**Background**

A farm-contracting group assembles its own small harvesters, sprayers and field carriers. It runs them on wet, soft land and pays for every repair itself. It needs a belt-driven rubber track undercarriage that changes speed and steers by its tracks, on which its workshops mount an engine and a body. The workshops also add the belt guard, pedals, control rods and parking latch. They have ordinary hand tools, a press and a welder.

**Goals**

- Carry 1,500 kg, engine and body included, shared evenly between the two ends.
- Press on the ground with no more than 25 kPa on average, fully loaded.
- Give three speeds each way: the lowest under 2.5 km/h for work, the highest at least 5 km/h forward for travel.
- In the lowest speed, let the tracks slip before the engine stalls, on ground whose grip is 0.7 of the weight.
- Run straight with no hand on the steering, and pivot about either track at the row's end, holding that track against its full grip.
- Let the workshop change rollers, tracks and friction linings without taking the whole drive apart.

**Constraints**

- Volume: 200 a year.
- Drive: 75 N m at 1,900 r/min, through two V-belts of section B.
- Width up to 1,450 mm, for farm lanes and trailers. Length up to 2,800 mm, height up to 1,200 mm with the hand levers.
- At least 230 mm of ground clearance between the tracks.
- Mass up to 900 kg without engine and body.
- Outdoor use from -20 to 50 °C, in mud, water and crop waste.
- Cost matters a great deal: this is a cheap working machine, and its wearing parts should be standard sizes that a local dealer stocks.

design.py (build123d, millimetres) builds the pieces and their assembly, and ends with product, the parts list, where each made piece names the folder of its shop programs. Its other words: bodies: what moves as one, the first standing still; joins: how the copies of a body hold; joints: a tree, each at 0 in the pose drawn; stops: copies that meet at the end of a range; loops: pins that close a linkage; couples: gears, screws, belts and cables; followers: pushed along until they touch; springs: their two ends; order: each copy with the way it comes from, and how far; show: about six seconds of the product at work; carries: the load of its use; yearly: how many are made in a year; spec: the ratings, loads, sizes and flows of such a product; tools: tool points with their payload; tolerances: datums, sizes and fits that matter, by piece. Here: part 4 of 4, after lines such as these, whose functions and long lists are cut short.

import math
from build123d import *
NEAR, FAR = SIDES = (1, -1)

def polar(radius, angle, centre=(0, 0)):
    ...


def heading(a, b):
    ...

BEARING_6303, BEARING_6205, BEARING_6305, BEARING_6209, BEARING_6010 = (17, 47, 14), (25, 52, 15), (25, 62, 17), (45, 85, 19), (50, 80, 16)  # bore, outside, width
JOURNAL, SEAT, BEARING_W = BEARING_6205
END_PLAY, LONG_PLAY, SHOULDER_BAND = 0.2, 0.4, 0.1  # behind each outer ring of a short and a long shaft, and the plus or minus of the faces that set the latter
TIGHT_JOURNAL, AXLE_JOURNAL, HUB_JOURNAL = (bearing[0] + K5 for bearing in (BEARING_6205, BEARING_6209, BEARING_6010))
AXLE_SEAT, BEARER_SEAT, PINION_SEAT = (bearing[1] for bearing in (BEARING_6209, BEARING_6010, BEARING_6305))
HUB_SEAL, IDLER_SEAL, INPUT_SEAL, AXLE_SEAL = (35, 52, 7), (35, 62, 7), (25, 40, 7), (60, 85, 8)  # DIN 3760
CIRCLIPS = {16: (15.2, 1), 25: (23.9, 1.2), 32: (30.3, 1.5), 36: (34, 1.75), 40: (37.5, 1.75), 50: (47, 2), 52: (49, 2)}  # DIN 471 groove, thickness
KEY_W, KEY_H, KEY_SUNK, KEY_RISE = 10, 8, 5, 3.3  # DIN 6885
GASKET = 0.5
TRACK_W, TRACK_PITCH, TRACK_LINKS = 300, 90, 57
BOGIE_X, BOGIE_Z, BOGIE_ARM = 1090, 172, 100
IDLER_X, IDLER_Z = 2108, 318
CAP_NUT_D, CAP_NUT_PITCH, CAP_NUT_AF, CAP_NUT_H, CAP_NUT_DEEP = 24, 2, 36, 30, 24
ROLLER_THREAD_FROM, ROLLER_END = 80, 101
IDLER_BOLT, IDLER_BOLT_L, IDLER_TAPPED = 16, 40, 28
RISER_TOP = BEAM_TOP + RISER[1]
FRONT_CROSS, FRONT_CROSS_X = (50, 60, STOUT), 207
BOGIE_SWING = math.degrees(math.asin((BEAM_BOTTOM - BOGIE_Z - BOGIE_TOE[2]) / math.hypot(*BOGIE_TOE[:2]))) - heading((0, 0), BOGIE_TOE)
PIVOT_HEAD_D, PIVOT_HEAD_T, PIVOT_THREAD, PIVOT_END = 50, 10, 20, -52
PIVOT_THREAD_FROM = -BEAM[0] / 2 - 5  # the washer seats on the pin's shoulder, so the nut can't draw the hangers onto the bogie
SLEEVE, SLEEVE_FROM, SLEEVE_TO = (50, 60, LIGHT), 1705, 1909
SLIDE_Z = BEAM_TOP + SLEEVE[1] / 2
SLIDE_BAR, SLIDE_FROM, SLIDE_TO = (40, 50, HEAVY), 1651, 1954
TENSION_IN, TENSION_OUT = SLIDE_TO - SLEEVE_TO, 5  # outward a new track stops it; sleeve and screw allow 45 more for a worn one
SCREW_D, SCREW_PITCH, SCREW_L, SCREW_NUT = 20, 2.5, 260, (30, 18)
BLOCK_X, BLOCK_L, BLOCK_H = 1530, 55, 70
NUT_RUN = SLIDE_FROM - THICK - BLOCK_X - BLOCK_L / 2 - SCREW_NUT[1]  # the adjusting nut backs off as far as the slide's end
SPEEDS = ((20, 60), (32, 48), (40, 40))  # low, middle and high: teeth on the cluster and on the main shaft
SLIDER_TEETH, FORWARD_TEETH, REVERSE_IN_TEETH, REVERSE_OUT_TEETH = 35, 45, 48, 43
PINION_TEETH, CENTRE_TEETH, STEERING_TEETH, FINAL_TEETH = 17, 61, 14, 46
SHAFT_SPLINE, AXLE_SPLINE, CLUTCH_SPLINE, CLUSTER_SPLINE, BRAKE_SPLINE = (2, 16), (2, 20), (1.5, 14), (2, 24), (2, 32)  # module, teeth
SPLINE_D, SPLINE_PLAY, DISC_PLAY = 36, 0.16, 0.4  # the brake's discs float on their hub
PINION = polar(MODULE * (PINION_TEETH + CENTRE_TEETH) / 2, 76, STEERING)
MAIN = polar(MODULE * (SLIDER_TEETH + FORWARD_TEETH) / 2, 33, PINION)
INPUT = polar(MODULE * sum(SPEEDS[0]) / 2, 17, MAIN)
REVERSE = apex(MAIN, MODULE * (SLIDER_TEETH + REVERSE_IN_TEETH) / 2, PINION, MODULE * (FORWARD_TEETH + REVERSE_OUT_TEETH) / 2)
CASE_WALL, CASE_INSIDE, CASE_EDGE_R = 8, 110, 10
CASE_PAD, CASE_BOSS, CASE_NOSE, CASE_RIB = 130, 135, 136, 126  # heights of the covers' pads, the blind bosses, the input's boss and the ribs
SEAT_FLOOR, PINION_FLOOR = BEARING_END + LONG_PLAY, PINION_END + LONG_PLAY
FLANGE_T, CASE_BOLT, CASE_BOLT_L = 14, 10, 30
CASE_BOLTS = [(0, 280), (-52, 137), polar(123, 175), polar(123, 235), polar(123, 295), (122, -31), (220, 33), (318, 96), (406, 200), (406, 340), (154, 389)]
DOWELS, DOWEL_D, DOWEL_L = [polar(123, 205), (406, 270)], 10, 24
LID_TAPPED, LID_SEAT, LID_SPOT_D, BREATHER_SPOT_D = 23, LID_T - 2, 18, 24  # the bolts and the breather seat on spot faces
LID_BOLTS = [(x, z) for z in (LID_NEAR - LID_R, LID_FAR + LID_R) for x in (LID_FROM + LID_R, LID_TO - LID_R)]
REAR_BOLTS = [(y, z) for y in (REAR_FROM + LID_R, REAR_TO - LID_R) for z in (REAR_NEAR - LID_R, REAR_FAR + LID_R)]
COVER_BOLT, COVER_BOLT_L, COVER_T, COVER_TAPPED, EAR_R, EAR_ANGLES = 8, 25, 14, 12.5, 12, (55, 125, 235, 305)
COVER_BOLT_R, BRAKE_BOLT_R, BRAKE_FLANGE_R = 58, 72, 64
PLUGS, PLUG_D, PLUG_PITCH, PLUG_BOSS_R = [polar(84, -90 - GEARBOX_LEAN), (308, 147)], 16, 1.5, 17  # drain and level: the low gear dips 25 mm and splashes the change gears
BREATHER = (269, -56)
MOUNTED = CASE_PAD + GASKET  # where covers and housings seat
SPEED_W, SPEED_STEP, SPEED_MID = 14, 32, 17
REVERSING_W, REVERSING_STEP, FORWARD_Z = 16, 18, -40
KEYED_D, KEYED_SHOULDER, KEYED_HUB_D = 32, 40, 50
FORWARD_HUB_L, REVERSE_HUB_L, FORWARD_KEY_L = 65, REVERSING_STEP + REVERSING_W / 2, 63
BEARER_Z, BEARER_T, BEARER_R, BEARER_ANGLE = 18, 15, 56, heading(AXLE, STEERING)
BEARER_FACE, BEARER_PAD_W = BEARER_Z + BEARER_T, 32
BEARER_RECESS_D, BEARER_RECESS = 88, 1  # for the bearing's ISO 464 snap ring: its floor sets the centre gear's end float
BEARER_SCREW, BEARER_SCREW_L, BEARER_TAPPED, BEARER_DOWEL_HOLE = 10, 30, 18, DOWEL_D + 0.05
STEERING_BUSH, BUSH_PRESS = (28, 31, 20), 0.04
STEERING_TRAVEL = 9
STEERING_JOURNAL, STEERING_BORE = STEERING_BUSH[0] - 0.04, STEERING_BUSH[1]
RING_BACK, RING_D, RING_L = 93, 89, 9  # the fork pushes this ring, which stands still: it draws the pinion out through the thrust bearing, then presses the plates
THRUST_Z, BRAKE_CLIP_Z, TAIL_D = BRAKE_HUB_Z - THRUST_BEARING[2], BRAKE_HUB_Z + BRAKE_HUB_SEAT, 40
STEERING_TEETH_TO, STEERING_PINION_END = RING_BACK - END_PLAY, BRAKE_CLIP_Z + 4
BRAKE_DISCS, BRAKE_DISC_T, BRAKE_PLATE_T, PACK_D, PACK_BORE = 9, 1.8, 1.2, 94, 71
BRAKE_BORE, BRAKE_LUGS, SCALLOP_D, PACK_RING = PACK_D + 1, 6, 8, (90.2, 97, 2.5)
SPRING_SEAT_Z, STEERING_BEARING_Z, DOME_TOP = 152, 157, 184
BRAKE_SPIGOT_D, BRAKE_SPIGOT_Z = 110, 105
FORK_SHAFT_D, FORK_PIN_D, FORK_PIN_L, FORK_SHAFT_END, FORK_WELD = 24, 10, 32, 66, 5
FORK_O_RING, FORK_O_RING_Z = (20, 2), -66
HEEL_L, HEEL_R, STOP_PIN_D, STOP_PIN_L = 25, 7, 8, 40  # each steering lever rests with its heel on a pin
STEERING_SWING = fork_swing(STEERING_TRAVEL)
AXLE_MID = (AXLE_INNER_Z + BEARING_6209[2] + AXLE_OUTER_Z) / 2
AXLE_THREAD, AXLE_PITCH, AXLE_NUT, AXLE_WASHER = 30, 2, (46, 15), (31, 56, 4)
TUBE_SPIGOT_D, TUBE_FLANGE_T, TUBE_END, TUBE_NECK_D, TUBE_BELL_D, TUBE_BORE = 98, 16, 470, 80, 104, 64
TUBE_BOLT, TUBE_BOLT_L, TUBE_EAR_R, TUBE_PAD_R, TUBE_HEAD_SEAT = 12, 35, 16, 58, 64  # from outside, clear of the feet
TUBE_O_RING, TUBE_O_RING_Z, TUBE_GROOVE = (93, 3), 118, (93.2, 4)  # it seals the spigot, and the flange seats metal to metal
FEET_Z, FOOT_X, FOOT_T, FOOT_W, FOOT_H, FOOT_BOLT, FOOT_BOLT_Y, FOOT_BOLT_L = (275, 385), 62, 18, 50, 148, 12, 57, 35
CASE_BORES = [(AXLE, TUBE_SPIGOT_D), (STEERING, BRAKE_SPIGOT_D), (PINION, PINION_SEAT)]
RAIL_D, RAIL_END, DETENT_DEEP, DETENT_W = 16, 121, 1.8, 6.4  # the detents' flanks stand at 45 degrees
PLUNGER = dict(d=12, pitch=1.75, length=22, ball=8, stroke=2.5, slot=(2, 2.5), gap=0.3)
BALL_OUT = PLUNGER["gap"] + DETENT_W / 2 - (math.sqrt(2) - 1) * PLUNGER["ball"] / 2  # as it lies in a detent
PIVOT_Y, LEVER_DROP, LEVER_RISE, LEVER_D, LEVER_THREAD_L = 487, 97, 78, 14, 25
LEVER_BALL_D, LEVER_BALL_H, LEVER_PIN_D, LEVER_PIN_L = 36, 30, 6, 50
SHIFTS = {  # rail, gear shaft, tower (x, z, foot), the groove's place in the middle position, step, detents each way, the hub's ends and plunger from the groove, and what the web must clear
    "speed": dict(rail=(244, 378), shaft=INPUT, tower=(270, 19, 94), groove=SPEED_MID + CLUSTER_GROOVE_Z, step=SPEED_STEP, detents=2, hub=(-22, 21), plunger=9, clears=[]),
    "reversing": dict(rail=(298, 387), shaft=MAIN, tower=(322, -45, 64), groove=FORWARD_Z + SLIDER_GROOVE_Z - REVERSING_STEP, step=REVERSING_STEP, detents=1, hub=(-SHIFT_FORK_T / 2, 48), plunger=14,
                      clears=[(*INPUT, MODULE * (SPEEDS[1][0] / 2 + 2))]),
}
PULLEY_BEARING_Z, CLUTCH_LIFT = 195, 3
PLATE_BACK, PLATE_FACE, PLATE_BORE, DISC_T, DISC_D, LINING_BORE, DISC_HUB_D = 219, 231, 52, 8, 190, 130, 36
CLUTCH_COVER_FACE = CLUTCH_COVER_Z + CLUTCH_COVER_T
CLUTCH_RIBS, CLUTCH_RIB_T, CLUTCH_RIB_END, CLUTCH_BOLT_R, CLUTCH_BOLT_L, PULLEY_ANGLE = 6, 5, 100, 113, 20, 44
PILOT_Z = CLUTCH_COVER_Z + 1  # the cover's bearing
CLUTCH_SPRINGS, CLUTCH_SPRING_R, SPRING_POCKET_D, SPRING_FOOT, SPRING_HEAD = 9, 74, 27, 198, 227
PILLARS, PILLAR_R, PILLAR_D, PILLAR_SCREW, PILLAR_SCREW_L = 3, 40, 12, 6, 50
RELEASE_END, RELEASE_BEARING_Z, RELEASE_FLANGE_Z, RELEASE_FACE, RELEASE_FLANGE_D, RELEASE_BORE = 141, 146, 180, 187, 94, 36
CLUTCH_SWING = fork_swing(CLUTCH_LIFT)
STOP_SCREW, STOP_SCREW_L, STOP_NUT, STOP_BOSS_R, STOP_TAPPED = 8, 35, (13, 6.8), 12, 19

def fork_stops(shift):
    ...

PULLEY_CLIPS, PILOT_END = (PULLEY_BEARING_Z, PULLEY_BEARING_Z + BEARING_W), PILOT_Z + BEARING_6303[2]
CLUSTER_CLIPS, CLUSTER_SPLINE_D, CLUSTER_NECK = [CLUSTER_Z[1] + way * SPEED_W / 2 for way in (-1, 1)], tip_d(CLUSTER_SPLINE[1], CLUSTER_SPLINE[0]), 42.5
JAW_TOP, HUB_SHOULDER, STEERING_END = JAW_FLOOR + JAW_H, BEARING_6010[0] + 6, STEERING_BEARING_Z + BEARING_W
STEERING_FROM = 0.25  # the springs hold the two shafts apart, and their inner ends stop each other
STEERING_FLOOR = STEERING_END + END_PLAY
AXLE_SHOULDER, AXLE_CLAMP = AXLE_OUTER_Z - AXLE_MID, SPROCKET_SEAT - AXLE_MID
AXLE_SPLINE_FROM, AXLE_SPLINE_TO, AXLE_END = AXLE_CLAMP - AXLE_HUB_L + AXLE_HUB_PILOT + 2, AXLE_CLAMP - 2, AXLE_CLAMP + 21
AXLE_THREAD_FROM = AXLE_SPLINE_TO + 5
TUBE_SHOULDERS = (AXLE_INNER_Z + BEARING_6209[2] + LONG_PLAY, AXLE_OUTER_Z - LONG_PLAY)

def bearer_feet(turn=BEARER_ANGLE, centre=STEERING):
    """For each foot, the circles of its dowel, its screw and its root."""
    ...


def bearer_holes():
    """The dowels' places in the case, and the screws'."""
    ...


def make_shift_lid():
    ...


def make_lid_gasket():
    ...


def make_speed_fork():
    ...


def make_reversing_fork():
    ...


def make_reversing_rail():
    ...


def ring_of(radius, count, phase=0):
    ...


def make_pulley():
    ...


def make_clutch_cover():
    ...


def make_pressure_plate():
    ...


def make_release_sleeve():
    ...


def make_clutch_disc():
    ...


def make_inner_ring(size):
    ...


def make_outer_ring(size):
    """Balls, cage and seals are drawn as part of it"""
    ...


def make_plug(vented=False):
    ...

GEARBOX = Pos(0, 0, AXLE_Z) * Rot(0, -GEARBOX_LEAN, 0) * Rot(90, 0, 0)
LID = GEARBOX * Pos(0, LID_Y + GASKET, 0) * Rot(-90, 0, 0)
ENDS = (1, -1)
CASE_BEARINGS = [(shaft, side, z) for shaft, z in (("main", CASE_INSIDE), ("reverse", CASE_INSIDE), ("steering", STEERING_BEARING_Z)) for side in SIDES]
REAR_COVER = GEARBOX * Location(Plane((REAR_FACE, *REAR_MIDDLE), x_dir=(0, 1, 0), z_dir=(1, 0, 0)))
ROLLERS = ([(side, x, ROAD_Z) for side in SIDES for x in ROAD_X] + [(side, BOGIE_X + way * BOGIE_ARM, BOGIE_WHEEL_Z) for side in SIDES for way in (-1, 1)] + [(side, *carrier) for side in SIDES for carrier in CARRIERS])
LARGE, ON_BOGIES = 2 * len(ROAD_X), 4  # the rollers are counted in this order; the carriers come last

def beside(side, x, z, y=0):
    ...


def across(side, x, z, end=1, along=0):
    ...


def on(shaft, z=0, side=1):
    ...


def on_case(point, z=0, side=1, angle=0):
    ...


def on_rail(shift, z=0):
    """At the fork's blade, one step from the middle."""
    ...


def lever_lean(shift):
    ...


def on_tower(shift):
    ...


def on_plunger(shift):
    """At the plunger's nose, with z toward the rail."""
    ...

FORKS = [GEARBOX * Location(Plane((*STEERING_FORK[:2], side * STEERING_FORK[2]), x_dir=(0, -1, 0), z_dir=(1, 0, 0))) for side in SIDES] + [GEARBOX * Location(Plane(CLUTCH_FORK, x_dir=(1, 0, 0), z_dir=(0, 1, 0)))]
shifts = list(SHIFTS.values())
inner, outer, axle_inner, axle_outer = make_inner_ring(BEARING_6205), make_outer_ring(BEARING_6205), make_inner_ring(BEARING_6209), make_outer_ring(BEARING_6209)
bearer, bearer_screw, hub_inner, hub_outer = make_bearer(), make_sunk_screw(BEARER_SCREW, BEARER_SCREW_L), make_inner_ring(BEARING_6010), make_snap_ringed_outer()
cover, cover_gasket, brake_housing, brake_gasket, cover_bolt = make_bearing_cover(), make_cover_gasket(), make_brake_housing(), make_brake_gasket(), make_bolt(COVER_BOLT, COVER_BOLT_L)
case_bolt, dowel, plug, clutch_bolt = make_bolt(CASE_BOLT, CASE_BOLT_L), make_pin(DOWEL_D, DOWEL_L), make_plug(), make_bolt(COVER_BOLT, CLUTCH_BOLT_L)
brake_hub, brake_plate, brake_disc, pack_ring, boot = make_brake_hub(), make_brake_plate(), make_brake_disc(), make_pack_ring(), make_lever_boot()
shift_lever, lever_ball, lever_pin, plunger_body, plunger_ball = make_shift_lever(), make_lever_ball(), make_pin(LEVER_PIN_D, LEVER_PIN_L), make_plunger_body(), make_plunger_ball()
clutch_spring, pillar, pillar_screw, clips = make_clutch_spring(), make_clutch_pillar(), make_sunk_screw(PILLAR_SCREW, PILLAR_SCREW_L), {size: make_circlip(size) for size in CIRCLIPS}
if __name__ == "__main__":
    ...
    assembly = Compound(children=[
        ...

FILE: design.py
        on_case(shifts[1]["rail"]) * make_reversing_rail(),  # Reversing rail-1
        *[on_case(shift["rail"], e * z, e) * Rot(0, 0, 90 * e) * clips[RAIL_D] for shift in shifts for e, z in zip((-1, 1), fork_stops(shift))],  # Rail circlip
        on_rail(shifts[0]) * make_speed_fork(),  # Speed fork-1
        on_rail(shifts[1]) * make_reversing_fork(),  # Reversing fork-1
        *[on_plunger(shift) * plunger_body for shift in shifts],  # Detent plunger
        *[on_plunger(shift) * Pos(0, 0, BALL_OUT - PLUNGER["stroke"]) * plunger_ball for shift in shifts],  # Detent ball
        LID * make_shift_lid(),  # Shift lid-1
        LID * Pos(0, 0, -GASKET) * make_lid_gasket(),  # Lid gasket-1
        *[LID * Pos(x, -z, LID_SEAT) * cover_bolt for x, z in LID_BOLTS],  # Lid bolt
        LID * Pos(BREATHER[0], -BREATHER[1], LID_SEAT) * make_plug(vented=True),  # Breather-1
        *[on_tower(shift) * shift_lever for shift in shifts],  # Shift lever
        *[on_tower(shift) * lever_ball for shift in shifts],  # Lever ball
        *[on_tower(shift) * boot for shift in shifts],  # Lever boot
        *[on_tower(shift) * Rot(0, 90, 0) * Pos(0, 0, -LEVER_PIN_L / 2) * lever_pin for shift in shifts],  # Lever pin
        on("pulley") * make_pulley(),  # Pulley-1
        on("pulley") * make_clutch_cover(),  # Clutch cover-1
        *[on("pulley", CLUTCH_COVER_FACE) * Pos(*p) * clutch_bolt for p in ring_of(CLUTCH_BOLT_R, CLUTCH_RIBS)],  # Clutch bolt
        on("pulley", PULLEY_BEARING_Z) * inner,  # Pulley bearing inner-1
        on("pulley", PULLEY_BEARING_Z) * outer,  # Pulley bearing outer-1
        *[on("input", e * z, e) * clips[JOURNAL] for e, z in zip((-1, 1), PULLEY_CLIPS)],  # Pulley circlip
        on("pulley", PILOT_Z) * make_inner_ring(BEARING_6303),  # Pilot bearing inner-1
        on("pulley", PILOT_Z) * make_outer_ring(BEARING_6303),  # Pilot bearing outer-1
        on("input") * make_clutch_disc(),  # Clutch disc-1
        on("pulley") * make_pressure_plate(),  # Pressure plate-1
        *[on("pulley", SPRING_FOOT) * Pos(*p) * clutch_spring for p in ring_of(CLUTCH_SPRING_R, CLUTCH_SPRINGS)],  # Clutch spring
        *[on("pulley", (PLATE_BACK + RELEASE_FACE) / 2) * Pos(*p) * pillar for p in ring_of(PILLAR_R, PILLARS)],  # Clutch pillar
        *[on("pulley", PLATE_FACE) * Pos(*p) * pillar_screw for p in ring_of(PILLAR_R, PILLARS)],  # Pillar screw
        on("pulley") * make_release_sleeve(),  # Release sleeve-1
        on("pulley", RELEASE_BEARING_Z) * hub_inner,  # Release bearing inner-1
        on("pulley", RELEASE_BEARING_Z) * make_outer_ring(BEARING_6010),  # Release bearing outer-1
        on("pulley", -RELEASE_BEARING_Z, -1) * clips[BEARING_6010[0]],  # Release circlip-1
    ])


# ---- The product
BLACK, TEAL, BRIGHT, ZINC, HARD = "#2b2c30 paint", "#14a8a2 paint", "steel", "zinc steel", "hardened steel"
MILD, STRUCTURAL, CARBON, ALLOY, GEAR_STEEL = "mild steel S235", "structural steel S355", "steel C45", "alloy steel 42CrMo4", "case-hardening steel 16MnCr5"
IRON, DUCTILE, ACETAL = "cast iron", "ductile iron", "acetal (POM)"
MADE = [
    (MILD, BLACK, ["Gusset", "Strap", "Track guide", "Front post leg", "Rear post leg", "Post cap", "Bogie hanger", "Bogie plate", "Screw block", "Slide end", "Fork cheek"]),
    (STRUCTURAL, BLACK, ["Side beam", "Riser", "Front cross member", "Rear cross member", "Body mount", "Cheek", "Sleeve", "Roller housing", "Pivot tube", "Slide bar", "Fork back"]),
    (CARBON, "#4a4547 paint", ["Road wheel", "Small wheel"]),
    (ALLOY, "#3a3940 paint", ["Idler", "Sprocket"]),
    (ALLOY, "blackened steel", ["Pivot pin"]),
    (ALLOY, BRIGHT, ["Roller shaft", "Idler axle", "Speed rail", "Reversing rail", "Reverse shaft", "Release sleeve", "Fork shaft"]),
    (ALLOY, HARD, ["Half shaft"]),
    (ALLOY, "forged steel", ["Release fork"]),
    (CARBON, ZINC, ["Shift lever"]),
    (CARBON, HARD, ["Idler collar"]),
    (MILD, ZINC, ["Idler washer"]),
    (MILD, BRIGHT, ["Gear spacer", "Spring seat", "Clutch pillar"]),
    (STRUCTURAL, TEAL, ["Axle bracket", "Axle pad", "Steering lever", "Clutch lever"]),
    (MILD, TEAL, ["Rear cover"]),
    (STRUCTURAL, BRIGHT, ["Bearer"]),
    (GEAR_STEEL, HARD, ["Input shaft", "Main shaft", "Pinion shaft", "Steering shaft", "Speed cluster", "Middle pinion", "Low gear", "High gear", "Middle gear", "Reversing gear", "Forward gear", "Reverse input gear",
                        "Reverse output gear", "Centre gear", "Steering pinion", "Thrust ring", "Brake hub", "Final gear"]),
    (IRON, TEAL, ["Near case", "Far case", "Shift lid", "Bearing cover", "Brake housing", "Pulley", "Clutch cover"]),
    (DUCTILE, TEAL, ["Axle tube"]),
    (DUCTILE, "cast iron", ["Speed fork", "Reversing fork"]),
    (IRON, "cast iron", ["Pressure plate"]),
    (ACETAL, "black plastic", ["Lever ball"]),
    ("rubber CR", "black rubber", ["Lever boot"]),
    ("spring steel", "spring steel", ["Steering spring", "Clutch spring", "Brake plate"]),
    ("card", "#8a7a5a card", ["Case gasket", "Lid gasket", "Cover gasket", "Brake gasket", "Rear gasket"]),
]


def unit(name, material, finish, grams, **more):
    return {"bought": name, "material": material, "finish": finish, "grams": grams, **more}


def thread(male, d, pitch, start, end):
    return [{"male": male, "d": d, "pitch": pitch, "from": [0, 0, start], "to": [0, 0, end]}]


def circlip(size, grams):
    return unit(f"shaft circlip DIN 471 {size} x {CIRCLIPS[size][1]}", "spring steel", "blackened spring steel", grams, flexible=True)


def ball_bearing(where, name, size, *grams):
    return {f"{where} bearing {ring}": unit("ball bearing {}, {} x {} x {}".format(name, *size), "bearing steel", BRIGHT, share) for ring, share in zip(("inner", "outer"), grams)}


def lip_seal(size, grams):
    return unit("rotary shaft seal {} x {} x {}, type AS, nbr".format(*size), "rubber", "black rubber", grams)


PLUNGER_NAME = "ball plunger M12 x 22, slot, steel, 30 to 55 N"
THRUST_NAME = "needle thrust bearing AXK 4565 with two washers AS 4565, 45 x 65 x 5"
BOUGHT = {  # threads take thread lock, which also seals those that open into the oil, and pins retaining compound; the tension nuts lock each other
    "Track": unit(f"rubber track {TRACK_W} x {TRACK_PITCH} x {TRACK_LINKS}, an endless belt with steel cores and cords", "rubber", "#48443f rubber", 116000),
    **{f"{where} bearing {ring}": {"bought": "BEARING 6205"} for where in ("Roller", "Gearbox", "Pulley") for ring in ("inner", "outer")},  # open in the gearbox's oil, 2RS elsewhere
    **ball_bearing("Idler", "6305-2RS", BEARING_6305, 75, 155), **ball_bearing("Pilot", "6303-2RS", BEARING_6303, 35, 80), **ball_bearing("Axle", "6209-2RS", BEARING_6209, 140, 280),
    **ball_bearing("Pinion", "6305", BEARING_6305, 75, 155), **ball_bearing("Input", "6205-2RS", BEARING_6205, 43, 85),  # the input shaft also turns in neutral, when nothing splashes
    "Thrust bearing race": unit(THRUST_NAME, "bearing steel", BRIGHT, 13), "Thrust bearing cage": unit(THRUST_NAME, "bearing steel", BRIGHT, 33),
    **{name: unit("wrapped bronze bush ISO 3547 {} x {} x {}, with oil pockets".format(*STEERING_BUSH), "phosphor bronze", "bronze", 24) for name in ("Centre bush", "Pinion bush")},
    "Brake disc": unit(f"wet friction disc {PACK_D} x {BRAKE_DISC_T}, sintered bronze linings, {BRAKE_SPLINE[1]} splines", "steel with sintered bronze", "bronze", 46),
    "Brake snap ring": unit(f"snap ring for bores SB {BRAKE_BORE} x {PACK_RING[2]}", "spring steel", "blackened spring steel", 19, flexible=True),
    **ball_bearing("Release", "6010-2RS", BEARING_6010, 90, 170), **ball_bearing("Centre", "6010-NR with snap ring", BEARING_6010, 90, 185),
    "Roller seal": lip_seal(HUB_SEAL, 17), "Idler seal": lip_seal(IDLER_SEAL, 26), "Input seal": lip_seal(INPUT_SEAL, 12), "Axle seal": lip_seal(AXLE_SEAL, 45),
    "Cap nut": unit("hexagon cap nut DIN 917 M24x2, with thread lock", "steel", "blackened steel", 185, threads=thread(False, CAP_NUT_D, CAP_NUT_PITCH, 0, CAP_NUT_DEEP)),
    "Axle nut": unit("hexagon thin nut ISO 8675 M30x2, with thread lock", "steel", "blackened steel", 130, threads=thread(False, AXLE_THREAD, AXLE_PITCH, 0, AXLE_NUT[1])),
    "Axle washer": unit("washer ISO 7089 30 x 56 x 4", "steel", "blackened steel", 54),
    "Pivot bush": unit("wrapped composite bush 25 x 28 x 15", "steel with bronze and PTFE", "bronze", 14),
    "Pivot washer": {"bought": "ISO7089 M20"}, "Pivot nut": {"bought": "ISO4032 M20"}, "Adjusting nut": {"bought": "ISO4032 M20"}, "Lock nut": {"bought": "ISO4032 M20", "finish": "blackened steel"},
    "Tension screw": {"bought": f"ROD M{SCREW_D}x{SCREW_L}", "finish": "blackened steel"},

    "Idler bolt": {"bought": f"ISO4017 M{IDLER_BOLT}x{IDLER_BOLT_L}"}, "Foot bolt": {"bought": f"ISO4017 M{FOOT_BOLT}x{FOOT_BOLT_L}"}, "Tube bolt": {"bought": f"ISO4017 M{TUBE_BOLT}x{TUBE_BOLT_L}"},
    "Case bolt": {"bought": f"ISO4017 M{CASE_BOLT}x{CASE_BOLT_L}", "finish": TEAL}, "Stop screw": {"bought": f"ISO4017 M{STOP_SCREW}x{STOP_SCREW_L}"}, "Stop nut": {"bought": f"ISO4032 M{STOP_SCREW}"},
    **{name: {"bought": f"ISO4017 M{COVER_BOLT}x{CLUTCH_BOLT_L}", "finish": TEAL} for name in ("Clutch bolt", "Rear bolt")},
    **{name: {"bought": f"ISO4017 M{COVER_BOLT}x{COVER_BOLT_L}", "finish": TEAL} for name in ("Cover bolt", "Lid bolt")},
    "Pillar screw": {"bought": f"ISO10642 M{PILLAR_SCREW}x{PILLAR_SCREW_L}"}, "Bearer screw": {"bought": f"ISO10642 M{BEARER_SCREW}x{BEARER_SCREW_L}"},
    **{name: {"bought": f"ISO2338 {DOWEL_D}x{DOWEL_L}"} for name in ("Dowel", "Bearer dowel")}, "Stop pin": {"bought": f"ISO2338 {STOP_PIN_D}x{STOP_PIN_L}"}, "Lever pin": {"bought": f"ISO2338 {LEVER_PIN_D}x{LEVER_PIN_L}"},
    "Fork pin": unit(f"slotted spring pin ISO 8752 {FORK_PIN_D} x {FORK_PIN_L}, heavy duty, 70.16 kN", "spring steel", "blackened steel", 12),
    "Fork O-ring": {"bought": "ORING {}x{}".format(*FORK_O_RING)}, "Tube O-ring": {"bought": "ORING {}x{}".format(*TUBE_O_RING)},
    "Forward key": unit(f"parallel key DIN 6885-A {KEY_W} x {KEY_H} x {FORWARD_KEY_L}", "steel C45", BRIGHT, 38),
    "Main circlip": circlip(SPLINE_D, 5), "Reverse circlip": circlip(SPLINE_D, 5), "Cluster circlip": circlip(CLUSTER_SPLINE_D, 11), "Gear circlip": circlip(KEYED_D, 3.5), "Hub circlip": circlip(TAIL_D, 6),
    "Rail circlip": circlip(RAIL_D, 0.7), "Pulley circlip": circlip(JOURNAL, 1.9), "Release circlip": circlip(BEARING_6010[0], 10),
    "Oil plug": unit("screw plug DIN910 M16x1.5, steel, hexagon head 17, with sealing ring", "steel", TEAL, 38, threads=thread(True, PLUG_D, PLUG_PITCH, 0, -12)),
    "Breather": unit("breather plug M16x1.5", "steel", ZINC, 45, threads=thread(True, PLUG_D, PLUG_PITCH, 0, -12)),
    "Detent plunger": unit(PLUNGER_NAME, "mild steel", "blackened steel", 15, threads=thread(True, PLUNGER["d"], PLUNGER["pitch"], -PLUNGER["length"], 0)),
    "Detent ball": unit(PLUNGER_NAME, "hardened steel", HARD, 2),
    "Clutch disc": unit("clutch driven disc 190 x 130 x 8, riveted linings, 14 splines", "steel with friction linings", "#5a4a3a", 590),
}
pieces = {name: {"folder": name.lower().replace(" ", "_"), "material": material, "finish": finish} for material, finish, names in MADE for name in names} | BOUGHT
pieces["Roller shaft"]["threads"] = [t for e in ENDS for t in thread(True, CAP_NUT_D, CAP_NUT_PITCH, e * ROLLER_THREAD_FROM, e * ROLLER_END)]
pieces["Pivot pin"]["threads"] = thread(True, PIVOT_THREAD, SCREW_PITCH, PIVOT_THREAD_FROM, PIVOT_END)
pieces["Half shaft"]["threads"] = [t for e in ENDS for t in thread(True, AXLE_THREAD, AXLE_PITCH, e * AXLE_THREAD_FROM, e * AXLE_END)]


def copies(name, *numbers):
    return [f"{name}-{n}" for n in numbers or (1,)]


def run(name, count, first=1):
    return copies(name, *range(first, first + count))


def pair(name, k):
    """The two copies that go with the k-th roller or side, counted from 0."""
    return run(name, 2, 2 * k + 1)


def point(place, *local):
    return list((place * Pos(*local or (0, 0, 0))).position)


def way(place, *local):
    return list((place * Pos(*local)).position - place.position)


def toward_rail(name):
    return way(GEARBOX, *polar(1, heading(SHIFTS[name]["shaft"], SHIFTS[name]["rail"])), 0)


def wheels(k):
    return pair("Road wheel", k) if k < LARGE else pair("Small wheel", k - LARGE)


def hinge(name, parent, body, at, axis=(0, -1, 0), **more):
    return {"name": name, "type": "hinge", "on": parent, "moves": body, "at": at, "axis": list(axis), **more}


def slide(name, parent, body, at, axis, travel, **more):
    return {"name": name, "type": "slide", "on": parent, "moves": body, "at": at, "axis": list(axis), "range": list(travel), **more}


def turns(travel):
    return 360 * travel / SCREW_PITCH


def nut(name, side, x, travel, **more):
    return {"name": name, "type": "screw", "on": f"{HAND[side]} slide", "moves": name, "at": point(beside(side, x, SLIDE_Z)), "axis": [-1, 0, 0], "pitch": SCREW_PITCH, "range": [turns(t) for t in travel], **more}


def mesh(follows, drive, follower, driver, ratio):
    return {"follows": follows, "drive": drive, "ratio": -ratio, "between": [follower, driver]}


def joined(how, names, *others):
    return [[name, other, how] for name in names for other in others]


def pressed(names, others):
    return [[a, b, "press"] for a, b in zip(names, others)]


def gearbox_bearings(ring, shaft):
    """The near one and the far one."""
    if shaft in ("input", "pinion"):
        return run(f"{shaft.capitalize()} bearing {ring}", 2)
    return copies(f"Gearbox bearing {ring}", *(k + 1 for k, bearing in enumerate(CASE_BEARINGS) if bearing[0] == shaft))


def case_tolerances(side):
    blind = (MAIN, REVERSE, INPUT)
    depths = [[x + SEAT / 2 - 1, y, side * SEAT_FLOOR] for x, y in blind] + [[PINION[0] + PINION_SEAT / 2 + 5, PINION[1], side * CASE_PAD]]
    return {"general": "ISO 2768-mK", "datums": [[DOWELS[1][0], DOWELS[1][1] + 20, side * GASKET / 2], *([*dowel, side * FLANGE_T / 2] for dowel in DOWELS)],
            "features": [{"at": [*centre, side * (CASE_INSIDE + 5)], "d": d, "size": "H7", "position": 0.08, "ra": 1.6} for centre, d in CASE_BORES + [(centre, SEAT) for centre in blind]]
            + [{"at": [*dowel, side * (BEARER_FACE + 5)], "d": DOWEL_D, "size": "H7", "position": 0.05} for dowel in bearer_holes()[0]] + [{"at": at, "place": SHOULDER_BAND} for at in depths]}


def shoulder_tolerances(seat_d, shoulder_d, first, second):
    """The length between two bearings' shoulders, which sets the end float."""
    r = (seat_d + shoulder_d) / 4
    return {"general": "ISO 2768-mK", "datums": [[r, 0, first], [seat_d / 2, 0, first + math.copysign(2, first - second)]], "features": [{"at": [r, 0, second], "place": SHOULDER_BAND}]}


def bearer_tolerances():
    dowels = [[*foot[0][:2], BEARER_T / 2] for foot in bearer_feet(0, (0, 0))]
    return {"general": "ISO 2768-mK", "datums": [[BEARER_R - 5, 0, BEARER_T], [BEARER_SEAT / 2, 0, BEARER_T / 2], dowels[0]],
            "features": [{"at": [0, 0, BEARER_T / 2], "d": BEARER_SEAT, "size": "H7", "ra": 1.6}, *({"at": at, "d": BEARER_DOWEL_HOLE, "size": "H7", "position": 0.05} for at in dowels),
                         {"at": [BEARER_RECESS_D / 2 - 1, 0, BEARER_RECESS], "place": SHOULDER_BAND}]}


HAND = {NEAR: "near", FAR: "far"}
bodies = {
    "frame": [],
    "pulley": ["Pulley-1", "Clutch cover-1", *run("Clutch bolt", CLUTCH_RIBS), "Pulley bearing outer-1", "Pilot bearing outer-1", *run("Clutch spring", CLUTCH_SPRINGS)],
    "pressure plate": ["Pressure plate-1", *run("Clutch pillar", PILLARS), *run("Pillar screw", PILLARS), "Release sleeve-1", "Release bearing inner-1", "Release circlip-1"],
    "release ring": ["Release bearing outer-1"],
    "clutch lever": ["Clutch lever-1", "Fork shaft-3", "Release fork-3", "Fork pin-3"],
    "input shaft": ["Input shaft-1", "Clutch disc-1", "Pulley bearing inner-1", "Pilot bearing inner-1", *run("Pulley circlip", 2), *gearbox_bearings("inner", "input")],  # the disc floats on its spline
    "speed cluster": ["Speed cluster-1", "Middle pinion-1", *run("Cluster circlip", 2)],
    "main shaft": ["Main shaft-1", "Low gear-1", "High gear-1", "Middle gear-1", "Gear spacer-1", *run("Main circlip", 2), *gearbox_bearings("inner", "main")],
    "reversing gear": ["Reversing gear-1"],
    "pinion shaft": ["Pinion shaft-1", "Forward gear-1", "Forward key-1", "Gear circlip-1", *gearbox_bearings("inner", "pinion")],
    "reverse shaft": ["Reverse shaft-1", "Reverse input gear-1", "Reverse output gear-1", *run("Reverse circlip", 2), *gearbox_bearings("inner", "reverse")],
    "steering shaft": ["Centre gear-1", *(name for piece in ("Centre bush", "Centre bearing inner", "Steering shaft", "Spring seat", "Steering spring") for name in run(piece, 2)),
                       *gearbox_bearings("inner", "steering"), *run("Brake disc", 2 * BRAKE_DISCS)],  # the two shafts idle in their bushes, and the discs float on their hubs
}
joints = [
    *(hinge(f"{name} shaft", "frame", f"{name} shaft", point(on(name))) for name in ("input", "main", "pinion", "reverse", "steering")),
    hinge("pulley", "input shaft", "pulley", point(on("pulley", PULLEY_BEARING_Z)), holds_by=["Pressure plate-1", "Clutch disc-1"]),  # it turns on the shaft only while the clutch is open
    slide("clutch", "pulley", "pressure plate", point(on("pulley", PLATE_BACK)), (0, 1, 0), (0, CLUTCH_LIFT)),
    hinge("release ring", "pressure plate", "release ring", point(on("pulley", RELEASE_BEARING_Z))),
    hinge("clutch lever", "frame", "clutch lever", point(FORKS[2]), way(FORKS[2], 0, 0, 1), range=[0, CLUTCH_SWING], holds_by="hand"),
    slide("speed cluster", "input shaft", "speed cluster", point(on("input", SPEED_MID)), (0, 1, 0), (0, 2 * SPEED_STEP)),
    slide("reversing gear", "main shaft", "reversing gear", point(on("main", FORWARD_Z)), (0, 1, 0), (0, 2 * REVERSING_STEP)),
]
couples = [
    mesh("main shaft", "input shaft", "Low gear-1", "Speed cluster-1", SPEEDS[0][0] / SPEEDS[0][1]),
    mesh("pinion shaft", "main shaft", "Forward gear-1", "Reversing gear-1", SLIDER_TEETH / FORWARD_TEETH),
    mesh("reverse shaft", "pinion shaft", "Reverse output gear-1", "Forward gear-1", FORWARD_TEETH / REVERSE_OUT_TEETH),
    mesh("steering shaft", "pinion shaft", "Centre gear-1", "Pinion shaft-1", PINION_TEETH / CENTRE_TEETH),
]
followers = [{"joint": "clutch", "between": ["Release bearing outer-1", "Release fork-3"], "toward": -1}]
stops = [{"joint": "clutch lever", "at": 0, "between": ["Clutch lever-1", "Stop screw-1"]}, {"joint": "clutch", "at": 0, "between": ["Pressure plate-1", "Clutch disc-1"]}, {"joint": "clutch", "at": CLUTCH_LIFT, "between": ["Pressure plate-1", "Pulley-1"]}]
springs = [{"copy": name, "from": ["pulley", point(on("pulley"), *p, SPRING_FOOT)], "to": ["pressure plate", point(on("pulley"), *p, SPRING_HEAD)]}
           for name, p in zip(run("Clutch spring", CLUTCH_SPRINGS), ring_of(CLUTCH_SPRING_R, CLUTCH_SPRINGS))]
loops = []
joins = [  # welds are MAG fillets, or bevels where a lever meets its shaft
    *joined("press", ["Pulley bearing outer-1"], "Pulley-1"), *joined("press", ["Pilot bearing outer-1"], "Clutch cover-1"), *joined("press", ["Release bearing inner-1"], "Release sleeve-1"),
    *joined("press", ["Input seal-1"], "Near case-1"), *joined("press", run("Dowel", 2), "Far case-1"), *joined("press", run("Lever pin", 2), "Shift lid-1"),
    *pressed(run("Stop pin", 2), ["Near case-1", "Far case-1"]), *pressed(run("Fork pin", 3), run("Release fork", 3)), ["Clutch lever-1", "Fork shaft-3", "weld"], ["Body mount-1", "Rear cross member-1", "weld"],
    ["Forward key-1", "Pinion shaft-1", "press"], *pressed(run("Lever boot", 2), run("Shift lever", 2)),
    *(join for name in ("input", "main", "pinion", "reverse") for join in joined("press", gearbox_bearings("inner", name), f"{name.capitalize()} shaft-1")),
    *pressed(gearbox_bearings("inner", "steering"), run("Steering shaft", 2)), *joined("press", run("Centre bearing inner", 2) + run("Centre bush", 2), "Centre gear-1"),
    *joined("press", pair("Bearer dowel", 0), "Near case-1"), *joined("press", pair("Bearer dowel", 1), "Far case-1"),
]

for k, (name, shift) in enumerate(SHIFTS.items()):
    fork, gear, rail = f"{name.capitalize()} fork-1", ("speed cluster", "reversing gear")[k], f"{name.capitalize()} rail-1"
    bodies |= {f"{name} fork": [fork, f"Detent plunger-{k + 1}"], f"{name} detent": [f"Detent ball-{k + 1}"], f"{name} lever": [f"Shift lever-{k + 1}", f"Lever ball-{k + 1}", f"Lever boot-{k + 1}"]}
    joints += [
        hinge(f"{name} lever", "frame", f"{name} lever", point(on_tower(shift)), way(on_tower(shift), 1, 0, 0), range=[0, 2 * lever_lean(shift)], holds_by=[f"Detent ball-{k + 1}", rail]),
        slide(f"{name} fork", "frame", f"{name} fork", point(on_rail(shift)), (0, 1, 0), (0, 2 * shift["step"]), holds_by=[f"Detent ball-{k + 1}", rail]),
        slide(f"{name} detent", f"{name} fork", f"{name} detent", point(on_plunger(shift)), way(on_plunger(shift), 0, 0, -1), (BALL_OUT - PLUNGER["stroke"], BALL_OUT)),
    ]
    loops.append({"type": "slot", "between": [f"{name} fork", f"{name} lever"], "at": point(on_tower(shift), 0, 0, -LEVER_DROP), "axis": way(GEARBOX, 1, 0, 0), "along": way(GEARBOX, 0, 1, 0)})
    loops.append({"type": "slot", "between": [f"{name} fork", gear], "at": point(on_case(shift["shaft"], shift["groove"] + shift["step"])), "axis": [0, 1, 0], "along": toward_rail(name)})  # the gear's groove turns in the fork
    followers.append({"joint": f"{name} detent", "between": [f"Detent ball-{k + 1}", rail], "toward": -1})
    stops += [{"joint": f"{name} fork", "at": at, "between": [fork, clip]} for at, clip in zip((2 * shift["step"], 0), pair("Rail circlip", k))]

for k, (side, x, z) in enumerate(ROLLERS):
    name, n, bogie = f"roller {k + 1}", SIDES.index(side) + 1, LARGE <= k < LARGE + ON_BOGIES
    bodies[name] = [f"Roller shaft-{k + 1}", *wheels(k), *pair("Cap nut", k), *pair("Roller bearing inner", k)]
    joints.append(hinge(name, f"{HAND[side]} bogie" if bogie else "frame", name, point(across(side, x, z))))
    couples.append({"follows": name, "drive": f"{HAND[side]} sprocket", "between": [wheels(k)[0], f"Sprocket-{n}"], "belt": f"Track-{n}"})
    joins += joined("press", pair("Roller seal", k), f"Roller housing-{k + 1}") + joined("press", pair("Roller bearing inner", k), f"Roller shaft-{k + 1}")

for k, side in enumerate(SIDES):
    hand, n, beam = HAND[side], k + 1, f"Side beam-{k + 1}"
    on_bogie = (LARGE + 2 * k, LARGE + 2 * k + 1)
    bodies |= {
        f"{hand} sprocket": [f"Sprocket-{n}", f"Half shaft-{n}", f"Final gear-{n}", *pair("Axle washer", k), *pair("Axle nut", k), *pair("Axle bearing inner", k)],
        f"{hand} steering pinion": [f"Steering pinion-{n}", *pair("Pinion bush", k), f"Thrust bearing cage-{n}", f"Brake hub-{n}", f"Hub circlip-{n}"],
        f"{hand} thrust ring": [f"Thrust ring-{n}", f"Thrust bearing race-{n}"],
        f"{hand} steering lever": [f"Steering lever-{n}", f"Fork shaft-{n}", f"Release fork-{n}", f"Fork pin-{n}", f"Fork O-ring-{n}"],
        f"{hand} bogie": [*pair("Bogie plate", k), f"Pivot tube-{n}", *pair("Pivot bush", k), *(name for r in on_bogie for name in (f"Roller housing-{r + 1}", *pair("Roller bearing outer", r), *pair("Roller seal", r)))],
        f"{hand} slide": [f"Slide bar-{n}", f"Slide end-{n}", f"Tension screw-{n}", f"Fork back-{n}", f"Idler axle-{n}",
                          *(name for piece in ("Fork cheek", "Idler bearing inner", "Idler collar", "Idler washer", "Idler bolt") for name in pair(piece, k))],
        f"{hand} idler": [f"Idler-{n}", *pair("Idler bearing outer", k), *pair("Idler seal", k)],
        f"{hand} adjusting nut": [f"Adjusting nut-{n}"],
        f"{hand} lock nut": [f"Lock nut-{n}"],
    }
    joints[:0] = [
        hinge(f"{hand} sprocket", "frame", f"{hand} sprocket", point(on("axle", AXLE_MID, side))),
        hinge(f"{hand} bogie", "frame", f"{hand} bogie", point(across(side, BOGIE_X, BOGIE_Z)), range=[-BOGIE_SWING, BOGIE_SWING], holds_by="load"),
        hinge(f"{hand} steering lever", "frame", f"{hand} steering lever", point(FORKS[k]), way(FORKS[k], 0, 0, -side), range=[0, STEERING_SWING], holds_by="hand"),
        slide(f"{hand} tension", "frame", f"{hand} slide", point(beside(side, SLEEVE_TO, SLIDE_Z)), (1, 0, 0), (-TENSION_IN, TENSION_OUT), holds_by=[f"Adjusting nut-{n}", f"Screw block-{n}"]),
        nut(f"{hand} adjusting nut", side, BLOCK_X + BLOCK_L / 2, (-NUT_RUN, TENSION_OUT), after={f"{hand} lock nut": turns(2 * TENSION_OUT)}),
        nut(f"{hand} lock nut", side, BLOCK_X - BLOCK_L / 2, (0, BLOCK_X - BLOCK_L / 2 - SLIDE_FROM + SCREW_L + 1), comes_out=True),
        hinge(f"{hand} idler", f"{hand} slide", f"{hand} idler", point(across(side, IDLER_X, IDLER_Z))),
    ]
    # out of its jaws the pinion also turns freely on the shaft, and its track stops
    joints.append(slide(f"{hand} steering clutch", "steering shaft", f"{hand} steering pinion", point(on("steering", RING_BACK, side)), (0, -side, 0), (0, STEERING_TRAVEL)))
    joints.append(hinge(f"{hand} thrust ring", f"{hand} steering pinion", f"{hand} thrust ring", point(on("steering", THRUST_Z, side))))
    couples += [
        mesh(f"{hand} sprocket", "steering shaft", f"Final gear-{n}", f"Steering pinion-{n}", STEERING_TEETH / FINAL_TEETH),
        {"follows": f"{hand} idler", "drive": f"{hand} sprocket", "between": [f"Idler-{n}", f"Sprocket-{n}"], "belt": f"Track-{n}"},
    ]
    followers += [{"joint": f"{hand} steering clutch", "between": [f"Thrust ring-{n}", f"Release fork-{n}"], "toward": -1},
                  {"joint": f"{hand} tension", "between": [f"Adjusting nut-{n}", f"Screw block-{n}"], "toward": -1}]  # the track pulls the slide back
    springs.append({"copy": f"Steering spring-{n}", "from": ["steering shaft", point(on("steering", SPRING_SEAT_Z, side))], "to": [f"{hand} steering pinion", point(on("steering", STEERING_PINION_END, side))]})
    stops += [
        {"joint": f"{hand} steering lever", "at": 0, "between": [f"Steering lever-{n}", f"Stop pin-{n}"]},
        {"joint": f"{hand} steering clutch", "at": 0, "between": [f"Steering pinion-{n}", "Centre gear-1"]},
        {"joint": f"{hand} steering clutch", "at": STEERING_TRAVEL, "between": [f"Thrust ring-{n}", f"Brake plate-{k * (BRAKE_DISCS + 1) + 1}"]},
        {"joint": f"{hand} adjusting nut", "at": turns(-NUT_RUN), "between": [f"Adjusting nut-{n}", f"Slide end-{n}"]},
        {"joint": f"{hand} tension", "at": -TENSION_IN, "between": [f"Fork back-{n}", f"Sleeve-{n}"]},
        {"joint": f"{hand} tension", "at": TENSION_OUT, "between": [f"Idler-{n}", f"Track-{n}"]},
        *({"joint": f"{hand} bogie", "at": e * BOGIE_SWING, "between": [pair("Bogie plate", k)[0], beam]} for e in ENDS),
    ]
    for group in (0, 1):
        cheeks, housings = pair("Cheek", 2 * k + group), run("Roller housing", 3, 6 * k + 3 * group + 1)
        joins += joined("weld", cheeks, beam, *housings, f"Track guide-{2 * k + group + 1}")
        for straps in (pair("Strap", 4 * k + 2 * group + m) for m in (0, 1)):
            joins += joined("weld", straps, beam) + [[strap, cheek, "weld"] for strap, cheek in zip(straps, cheeks)]
        cap = f"Post cap-{2 * k + group + 1}"
        joins += joined("weld", pair(("Front post leg", "Rear post leg")[group], k), beam, cap) + joined("weld", [f"Roller housing-{LARGE + ON_BOGIES + 2 * k + group + 1}"], cap)
        joins += joined("weld", [f"Axle bracket-{2 * k + group + 1}"], "Front cross member-1", f"Axle pad-{2 * k + group + 1}")
    joins += [
        *joined("weld", [f"Riser-{n}", f"Sleeve-{n}", f"Screw block-{n}", *pair("Bogie hanger", k)], beam), *joined("weld", pair("Gusset", k), f"Riser-{n}", "Front cross member-1"),
        ["Front cross member-1", f"Riser-{n}", "weld"], ["Rear cross member-1", f"Sleeve-{n}", "weld"], *joined("weld", pair("Gusset", 2 + k), f"Sleeve-{n}", "Rear cross member-1"),
        *joined("weld", pair("Bogie plate", k), f"Pivot tube-{n}", *(f"Roller housing-{r + 1}" for r in on_bogie)), *joined("press", pair("Pivot bush", k), f"Pivot tube-{n}"),
        *joined("weld", [f"Slide end-{n}"], f"Slide bar-{n}", f"Tension screw-{n}"), *joined("weld", [f"Slide bar-{n}", *pair("Fork cheek", k)], f"Fork back-{n}"),
        *joined("press", pair("Idler bearing outer", k) + pair("Idler seal", k), f"Idler-{n}"), *joined("press", pair("Pinion bush", k), f"Steering pinion-{n}"),
        [f"Axle seal-{n}", f"Axle tube-{n}", "press"], *joined("press", pair("Axle bearing inner", k), f"Half shaft-{n}"),
        [f"Steering lever-{n}", f"Fork shaft-{n}", "weld"],
    ]


# ---- Order of assembly
UP, DOWN, FRONT, REAR, TOWARD, AWAY = (0, 0, 1), (0, 0, -1), (-1, 0, 0), (1, 0, 0), (0, -1, 0), (0, 1, 0)


def put(names, source=None, travel=150):
    names = [names] if isinstance(names, str) else list(names)
    return {"put": names, "from": list(source), "travel": travel} if source else {"put": names}


def outward(end):
    return TOWARD if end > 0 else AWAY


def built(name, steps):
    return {"group": name, "steps": steps}


def bearing(where, *numbers):
    return [f"{where} bearing {ring}-{n}" for n in numbers or (1,) for ring in ("inner", "outer")]


def both_ways(name, count, travel=100):
    """Copies that alternate between the near and the far end of their axes."""
    return [put(copies(name, *range(first, count + 1, 2)), source, travel) for first, source in ((1, TOWARD), (2, AWAY))]


def bogie_steps(k):
    return [put(f"Pivot tube-{k + 1}"), put(f"Bogie plate-{2 * k + 1}", AWAY, 50), put(f"Bogie plate-{2 * k + 2}", TOWARD, 50), put(run("Roller housing", 2, LARGE + 2 * k + 1), TOWARD, 100),
            put(f"Pivot bush-{2 * k + 1}", TOWARD, 40), put(f"Pivot bush-{2 * k + 2}", AWAY, 40)]


def bank_steps(k):
    """Three housings between their cheeks. They are bored as this small weldment, which is then welded to the beam between the housings only."""
    return [put(run("Roller housing", 3, 3 * k + 1)), put(pair("Cheek", k), DOWN, 100), put(f"Track guide-{k + 1}", DOWN, 40)]


def carrier_steps(k):
    """A housing is bored on its cap, before that is welded to the legs."""
    return [put(f"Post cap-{k + 1}"), put(f"Roller housing-{LARGE + ON_BOGIES + k + 1}", UP, 40)]


def idler_steps(k):
    near, far = 2 * k + 1, 2 * k + 2
    return [put(f"Idler-{k + 1}"), put(bearing("Idler", far), AWAY, 60), put(f"Idler axle-{k + 1}", TOWARD, 100), put(bearing("Idler", near), TOWARD, 60),
            *(put(f"{name}-{n}", source, 60) for name in ("Idler seal", "Idler collar") for n, source in ((near, TOWARD), (far, AWAY)))]


def slide_steps(k):
    near, far = 2 * k + 1, 2 * k + 2
    return [put(f"Slide end-{k + 1}"), put(f"Tension screw-{k + 1}", FRONT, 30), put(f"Slide bar-{k + 1}", REAR, 30), put(f"Fork back-{k + 1}", REAR, 30), put(pair("Fork cheek", k), REAR, 30),
            built(f"idler {k + 1}", idler_steps(k)), put(f"@idler {k + 1}", REAR, 200),
            *(put(f"{name}-{n}", source, 60) for name in ("Idler washer", "Idler bolt") for n, source in ((near, TOWARD), (far, AWAY))), put(f"Adjusting nut-{k + 1}", FRONT, 200)]


def half_steps(k):
    """A half of the case with its steering fork and its axle."""
    n, out, inside, along = k + 1, outward(SIDES[k]), outward(-SIDES[k]), way(GEARBOX, -1, 0, 0)
    axle = [put(f"Axle tube-{n}"), put(bearing("Axle", 2 * n), inside, 60), put(f"Half shaft-{n}", out, 500), put(bearing("Axle", 2 * n - 1), out, 150), put(f"Axle seal-{n}", out, 120),
            put(f"Tube O-ring-{n}", inside, 150)]
    lever = [put(f"Fork shaft-{n}"), put(f"Steering lever-{n}", along, 30), put(f"Fork O-ring-{n}", way(GEARBOX, 1, 0, 0), 150)]
    return [put(("Near case-1", "Far case-1")[k]), put(f"Stop pin-{n}", along, 40), put(f"Release fork-{n}", inside), built(f"steering lever {n}", lever), put(f"@steering lever {n}", along, 220), put(f"Fork pin-{n}", inside),
            built(f"axle {n}", axle), put(f"@axle {n}", out, 160), put(run("Tube bolt", 4, 4 * k + 1), out, 50), put(f"Final gear-{n}", inside),
            put(f"Axle washer-{2 * n}", inside), put(f"Axle nut-{2 * n}", inside)]


def bearer_steps(k):
    inside = outward(-SIDES[k])
    return [put(pair("Bearer dowel", k), inside, 60), put(f"Bearer-{k + 1}", inside, 200), put(pair("Bearer screw", k), inside, 60)]


def shaft_bearings(name):
    return [put(rings, outward(side)) for side, *rings in zip(SIDES, gearbox_bearings("inner", name), gearbox_bearings("outer", name))]


def fork_steps(k, name):
    shift, title = SHIFTS[name], name.capitalize()
    return [put(f"{title} rail-1"), put(f"{title} fork-1", TOWARD, 260), put(f"Rail circlip-{2 * k + 1}", AWAY, 200), put(f"Rail circlip-{2 * k + 2}", TOWARD, 200),
            put([f"Detent plunger-{k + 1}", f"Detent ball-{k + 1}"], way(on_plunger(shift), 0, 0, -1), 60)]


def steering_steps(k):
    n, out, inside = k + 1, outward(SIDES[k]), outward(-SIDES[k])
    pinion = [put(f"Steering pinion-{n}"), put(f"Pinion bush-{2 * n - 1}", inside, 50), put(f"Pinion bush-{2 * n}", out, 50), put(f"Thrust ring-{n}", out, 50),
              put([f"Thrust bearing race-{n}", f"Thrust bearing cage-{n}"], out, 50), put(f"Brake hub-{n}", out, 50), put(f"Hub circlip-{n}", out, 50)]
    shaft = [put(f"Steering shaft-{n}"), put(f"Spring seat-{n}", out, 60), shaft_bearings("steering")[k]]
    plates, discs = run("Brake plate", BRAKE_DISCS + 1, k * (BRAKE_DISCS + 1) + 1), run("Brake disc", BRAKE_DISCS, k * BRAKE_DISCS + 1)
    pack = [plates[0], *(name for layer in zip(discs, plates[1:]) for name in layer)]  # stacked on a splined mandrel
    brake = [put(f"Brake housing-{n}"), *(put(name, inside, 50) for name in reversed(pack)), put(f"Brake snap ring-{n}", inside, 20)]
    return [built(f"pinion {n}", pinion), put(f"@pinion {n}", out, 200), put(f"Steering spring-{n}", out, 100), built(f"steering shaft {n}", shaft), put(f"@steering shaft {n}", out, 200),
            put([f"Brake gasket-{n}", f"Cover gasket-{n}"], out, 60), built(f"brake {n}", brake), {"put": [f"@brake {n}"], "path": [[69 * c for c in out], [-150, 0, 50]]},
            put(f"Bearing cover-{n}", out, 40), put(run("Cover bolt", 8, 8 * k + 1), out, 40)]


CASE_UP = way(GEARBOX, 0, 1, 0)
gearbox = [
    *half_steps(1),
    built("reverse shaft", [put("Reverse shaft-1"), put("Reverse circlip-2", TOWARD, 200), *(put(name, AWAY) for name in ("Reverse output gear-1", "Reverse input gear-1", "Reverse circlip-1")), *shaft_bearings("reverse")]),
    put("@reverse shaft", TOWARD, 300),
    built("pinion shaft", [put("Pinion shaft-1"), put("Forward key-1", way(on("pinion"), 1, 0, 0), 20), put("Forward gear-1", AWAY), put("Gear circlip-1", AWAY)]),
    put("@pinion shaft", TOWARD, 300), shaft_bearings("pinion")[1], *bearer_steps(1),
    built("centre gear", [put("Centre gear-1"), *both_ways("Centre bush", 2), put(bearing("Centre", 1), TOWARD, 60), put(bearing("Centre", 2), AWAY, 60)]), put("@centre gear", TOWARD, 200),
    built("change gears", [
        put("Main shaft-1"), put("Main circlip-1", AWAY), *(put(name, TOWARD, 200) for name in ("Middle gear-1", "High gear-1", "Gear spacer-1", "Low gear-1", "Main circlip-2")),
        put("Reversing gear-1", AWAY), *shaft_bearings("main"),
        built("cluster", [put("Speed cluster-1"), *(put(name, AWAY, 50) for name in ("Cluster circlip-2", "Middle pinion-1", "Cluster circlip-1"))]),
        built("input shaft", [put("Input shaft-1"), put("@cluster", TOWARD, 280), *shaft_bearings("input")]), put("@input shaft", way(GEARBOX, *polar(1, heading(MAIN, INPUT)), 0), 100),
        built("reversing fork", fork_steps(1, "reversing")), put("@reversing fork", toward_rail("reversing"), 150),
        built("speed fork", fork_steps(0, "speed")), put("@speed fork", toward_rail("speed"), 120),
    ]),
    put("@change gears", TOWARD, 300), put(run("Dowel", 2), TOWARD, 40), put("Case gasket-1", TOWARD, 300),
    built("near half", half_steps(0) + bearer_steps(0)), put("@near half", TOWARD, 300), put(run("Case bolt", len(CASE_BOLTS)), TOWARD, 40), shaft_bearings("pinion")[0],
    *(put(names, way(REAR_COVER, 0, 0, 1), 40) for names in ("Rear gasket-1", "Rear cover-1", run("Rear bolt", len(REAR_BOLTS)))),
    *steering_steps(0), *steering_steps(1), put(run("Oil plug", 2), TOWARD, 40), put("Input seal-1", TOWARD, 150),
    built("lid", [put("Shift lid-1"), *(step for n, shift in enumerate(SHIFTS.values(), 1) for step in (
        built(f"shift lever {n}", [put(f"Shift lever-{n}"), put(f"Lever ball-{n}", way(on_tower(shift), 0, 0, 1), 120)]),
        put(f"@shift lever {n}", CASE_UP, 130) | {"turn": {"at": point(on_tower(shift)), "axis": way(GEARBOX, 1, 0, 0), "angle": lever_lean(shift)}}, put(f"Lever pin-{n}", way(GEARBOX, 1, 0, 0), 70),
        put(f"Lever boot-{n}", way(on_tower(shift), 0, 0, 1), 80))), put("Breather-1", CASE_UP, 40)]),
    put("Lid gasket-1", CASE_UP, 30), put("@lid", CASE_UP, 80), put(run("Lid bolt", 4), CASE_UP, 40),
    built("release sleeve", [put("Release sleeve-1"), put(bearing("Release"), AWAY, 40), put("Release circlip-1", AWAY, 20)]), put("@release sleeve", TOWARD, 150),
    put("Release fork-3", way(GEARBOX, -1, 0, 0), 90),
    built("stop screw", [put("Stop screw-1"), put("Stop nut-1", AWAY, 30)]), put("@stop screw", TOWARD, 40),
    built("clutch lever", [put("Fork shaft-3"), put("Clutch lever-1", way(GEARBOX, 0, -1, 0), 30)]), put("@clutch lever", way(GEARBOX, 0, -1, 0), 200), put("Fork pin-3", TOWARD, 50),
    put("Pulley circlip-1", TOWARD, 80), built("pulley", [put("Pulley-1"), put(bearing("Pulley"), TOWARD, 80)]), put("@pulley", TOWARD, 100), put("Pulley circlip-2", TOWARD, 60),
    put(run("Clutch pillar", PILLARS), TOWARD, 80), put(run("Clutch spring", CLUTCH_SPRINGS), TOWARD, 60),
    put("Pressure plate-1", TOWARD, 60), put(run("Pillar screw", PILLARS), TOWARD, 80), put("Clutch disc-1", TOWARD, 50), built("clutch cover", [put("Clutch cover-1"), put(bearing("Pilot"), AWAY, 30)]),
    put("@clutch cover", TOWARD, 40), put(run("Clutch bolt", CLUTCH_RIBS), TOWARD, 40),
]
ROLLER_COUNT = len(ROLLERS)
order = [
    put(run("Side beam", 2)), *(step for k in range(4) for step in (built(f"bank {k + 1}", bank_steps(k)), put(f"@bank {k + 1}", DOWN, 100))),
    put(copies("Strap", *range(1, 17, 2)), AWAY, 30), put(copies("Strap", *range(2, 17, 2)), TOWARD, 30), put(run("Bogie hanger", 4), DOWN, 40),
    put(run("Riser", 2) + run("Sleeve", 2) + run("Screw block", 2) + run("Front post leg", 4) + run("Rear post leg", 4), UP, 40),
    *(step for k in range(4) for step in (built(f"carrier {k + 1}", carrier_steps(k)), put(f"@carrier {k + 1}", UP, 40))),
    put(["Front cross member-1", "Rear cross member-1"], UP, 100), put("Body mount-1", UP, 40), put(run("Gusset", 4), UP, 80), put(run("Gusset", 4, 5), FRONT, 80),
    put(run("Axle bracket", 4), FRONT, 40), put(run("Axle pad", 4), FRONT, 40),
    *(step for k, side in enumerate(SIDES) for step in (built(f"bogie {k + 1}", bogie_steps(k)), put(f"@bogie {k + 1}", DOWN, 100), put(f"Pivot pin-{k + 1}", outward(side), 100),
                                                        put(f"Pivot washer-{k + 1}", outward(-side), 50), put(f"Pivot nut-{k + 1}", outward(-side), 50))),
    put(bearing("Roller", *range(2, 2 * ROLLER_COUNT + 1, 2)), AWAY, 60), put(run("Roller shaft", ROLLER_COUNT), TOWARD, 200), put(bearing("Roller", *range(1, 2 * ROLLER_COUNT, 2)), TOWARD, 100),
    *both_ways("Roller seal", 2 * ROLLER_COUNT), *both_ways("Road wheel", 2 * LARGE), *both_ways("Small wheel", 2 * (ROLLER_COUNT - LARGE)), *both_ways("Cap nut", 2 * ROLLER_COUNT),
    *(step for k in (0, 1) for step in (built(f"slide {k + 1}", slide_steps(k)), put(f"@slide {k + 1}", REAR, 620), put(f"Lock nut-{k + 1}", FRONT, 115))),
    built("gearbox", gearbox), put("@gearbox", FRONT, 400), put(run("Foot bolt", 8), FRONT, 60),
    *(put(f"{name}-{n}", outward(side), 120) for k, side in enumerate(SIDES) for name, n in (("Sprocket", k + 1), ("Axle washer", 2 * k + 1), ("Axle nut", 2 * k + 1))),
    *({"put": [f"Track-{n}"], "in_place": "wound"} for n in (1, 2)),  # the endless track is levered over the wheels with the idler drawn in
]

PAYLOAD_KG, SPROCKET_NM, INPUT_NM, INPUT_RPM = 1500, 1000, 75, 1900  # what the tracks' grip allows, and 15 kW at the pulley
STEERING_NM = 300  # on a steering lever: 4.1 kN on 18 faces at friction 0.1 hold a sprocket's rated torque, and 0.3 kN go into the spring
LOW_RATIO = SPEEDS[0][1] / SPEEDS[0][0] * FORWARD_TEETH / SLIDER_TEETH * CENTRE_TEETH / PINION_TEETH * FINAL_TEETH / STEERING_TEETH
show = [
    {"move": {"clutch lever": CLUTCH_SWING, **{f"{name} lever": 2 * lever_lean(shift) for name, shift in SHIFTS.items()}}, "seconds": 0.6},
    {"move": {f"{name} lever": 0 for name in SHIFTS}, "seconds": 0.6},
    {"move": {"clutch lever": 0}, "seconds": 0.3},
    {"move": {"input shaft": 240 * LOW_RATIO}, "seconds": 3, "steady": True},
    {"move": {"near steering lever": STEERING_SWING, "near bogie": 3, "far bogie": -3}, "seconds": 0.5},
    {"move": {"near steering lever": 0, "far steering lever": STEERING_SWING, "near bogie": -3, "far bogie": 3}, "seconds": 0.6},
    {"move": {"far steering lever": 0, "near bogie": 0, "far bogie": 0}, "seconds": 0.4},
]

product = {
    "name": "Rubber track undercarriage with steering gearbox",
    "yearly": 200,
    "pieces": pieces,
    "bodies": bodies,
    "joins": joins,
    "joints": joints,
    "stops": stops,
    "loops": loops,
    "couples": couples,
    "followers": followers,
    "springs": springs,
    "order": order,
    "tools": [{"on": "Front cross member-1", "at": [FRONT_CROSS_X, 0, RISER_TOP + FRONT_CROSS[1]], "payload_kg": PAYLOAD_KG}],  # the buyer's engine, body and load lie on the front cross member and the body mount
    "carries": [{"on": ["Front cross member-1", "Body mount-1"], "newtons": PAYLOAD_KG * 10}],
    "show": show,
    "tolerances": {
        **{f"{hand.capitalize()} case": case_tolerances(side) for side, hand in HAND.items()}, "Bearer": bearer_tolerances(),
        **{f"{name} shaft": shoulder_tolerances(TIGHT_JOURNAL, JOURNAL + 2, -CASE_INSIDE, CASE_INSIDE) for name in ("Input", "Main", "Pinion", "Reverse")},
        "Half shaft": shoulder_tolerances(AXLE_JOURNAL, AXLE_JOURNAL + 4, -AXLE_SHOULDER, AXLE_SHOULDER), "Axle tube": shoulder_tolerances(AXLE_SEAT, TUBE_BORE, *TUBE_SHOULDERS),
        "Steering shaft": {"general": "ISO 2768-mK", "datums": [[JOURNAL / 2 + 0.5, 0, SPRING_SEAT_Z], [STEERING_JOURNAL / 2, 0, JAW_TOP]], "features": [{"at": [JOURNAL / 2 - 2, 0, STEERING_FROM], "place": SHOULDER_BAND}]},
        "Brake housing": {"general": "ISO 2768-mK", "datums": [[BRAKE_FLANGE_R - 4, 0, MOUNTED], [BRAKE_SPIGOT_D / 2, 0, CASE_PAD - 5]], "features": [{"at": [SEAT / 2 - 1, 0, STEERING_FLOOR], "place": SHOULDER_BAND}]},
        "together": [["Near case", "Far case"]],  # the joint's dowel holes are reamed through both halves
    },
    "spec": {
        "grams": 740000,
        "use": "vehicle, outdoor", "celsius": [-20, 50], "rpm": INPUT_RPM,
        "work": [{"drive": "clutch lever", "by": "foot", "out": "clutch", "travel": CLUTCH_LIFT}],  # through the buyer's pedal and rod, which gear the foot down four to one
        "loads": [{"joint": "input shaft", "newton_metres": INPUT_NM},
                  *({"joint": f"{hand} {joint}", "newton_metres": torque} for hand in HAND.values() for joint, torque in (("sprocket", SPROCKET_NM), ("steering lever", STEERING_NM)))],
    },
}
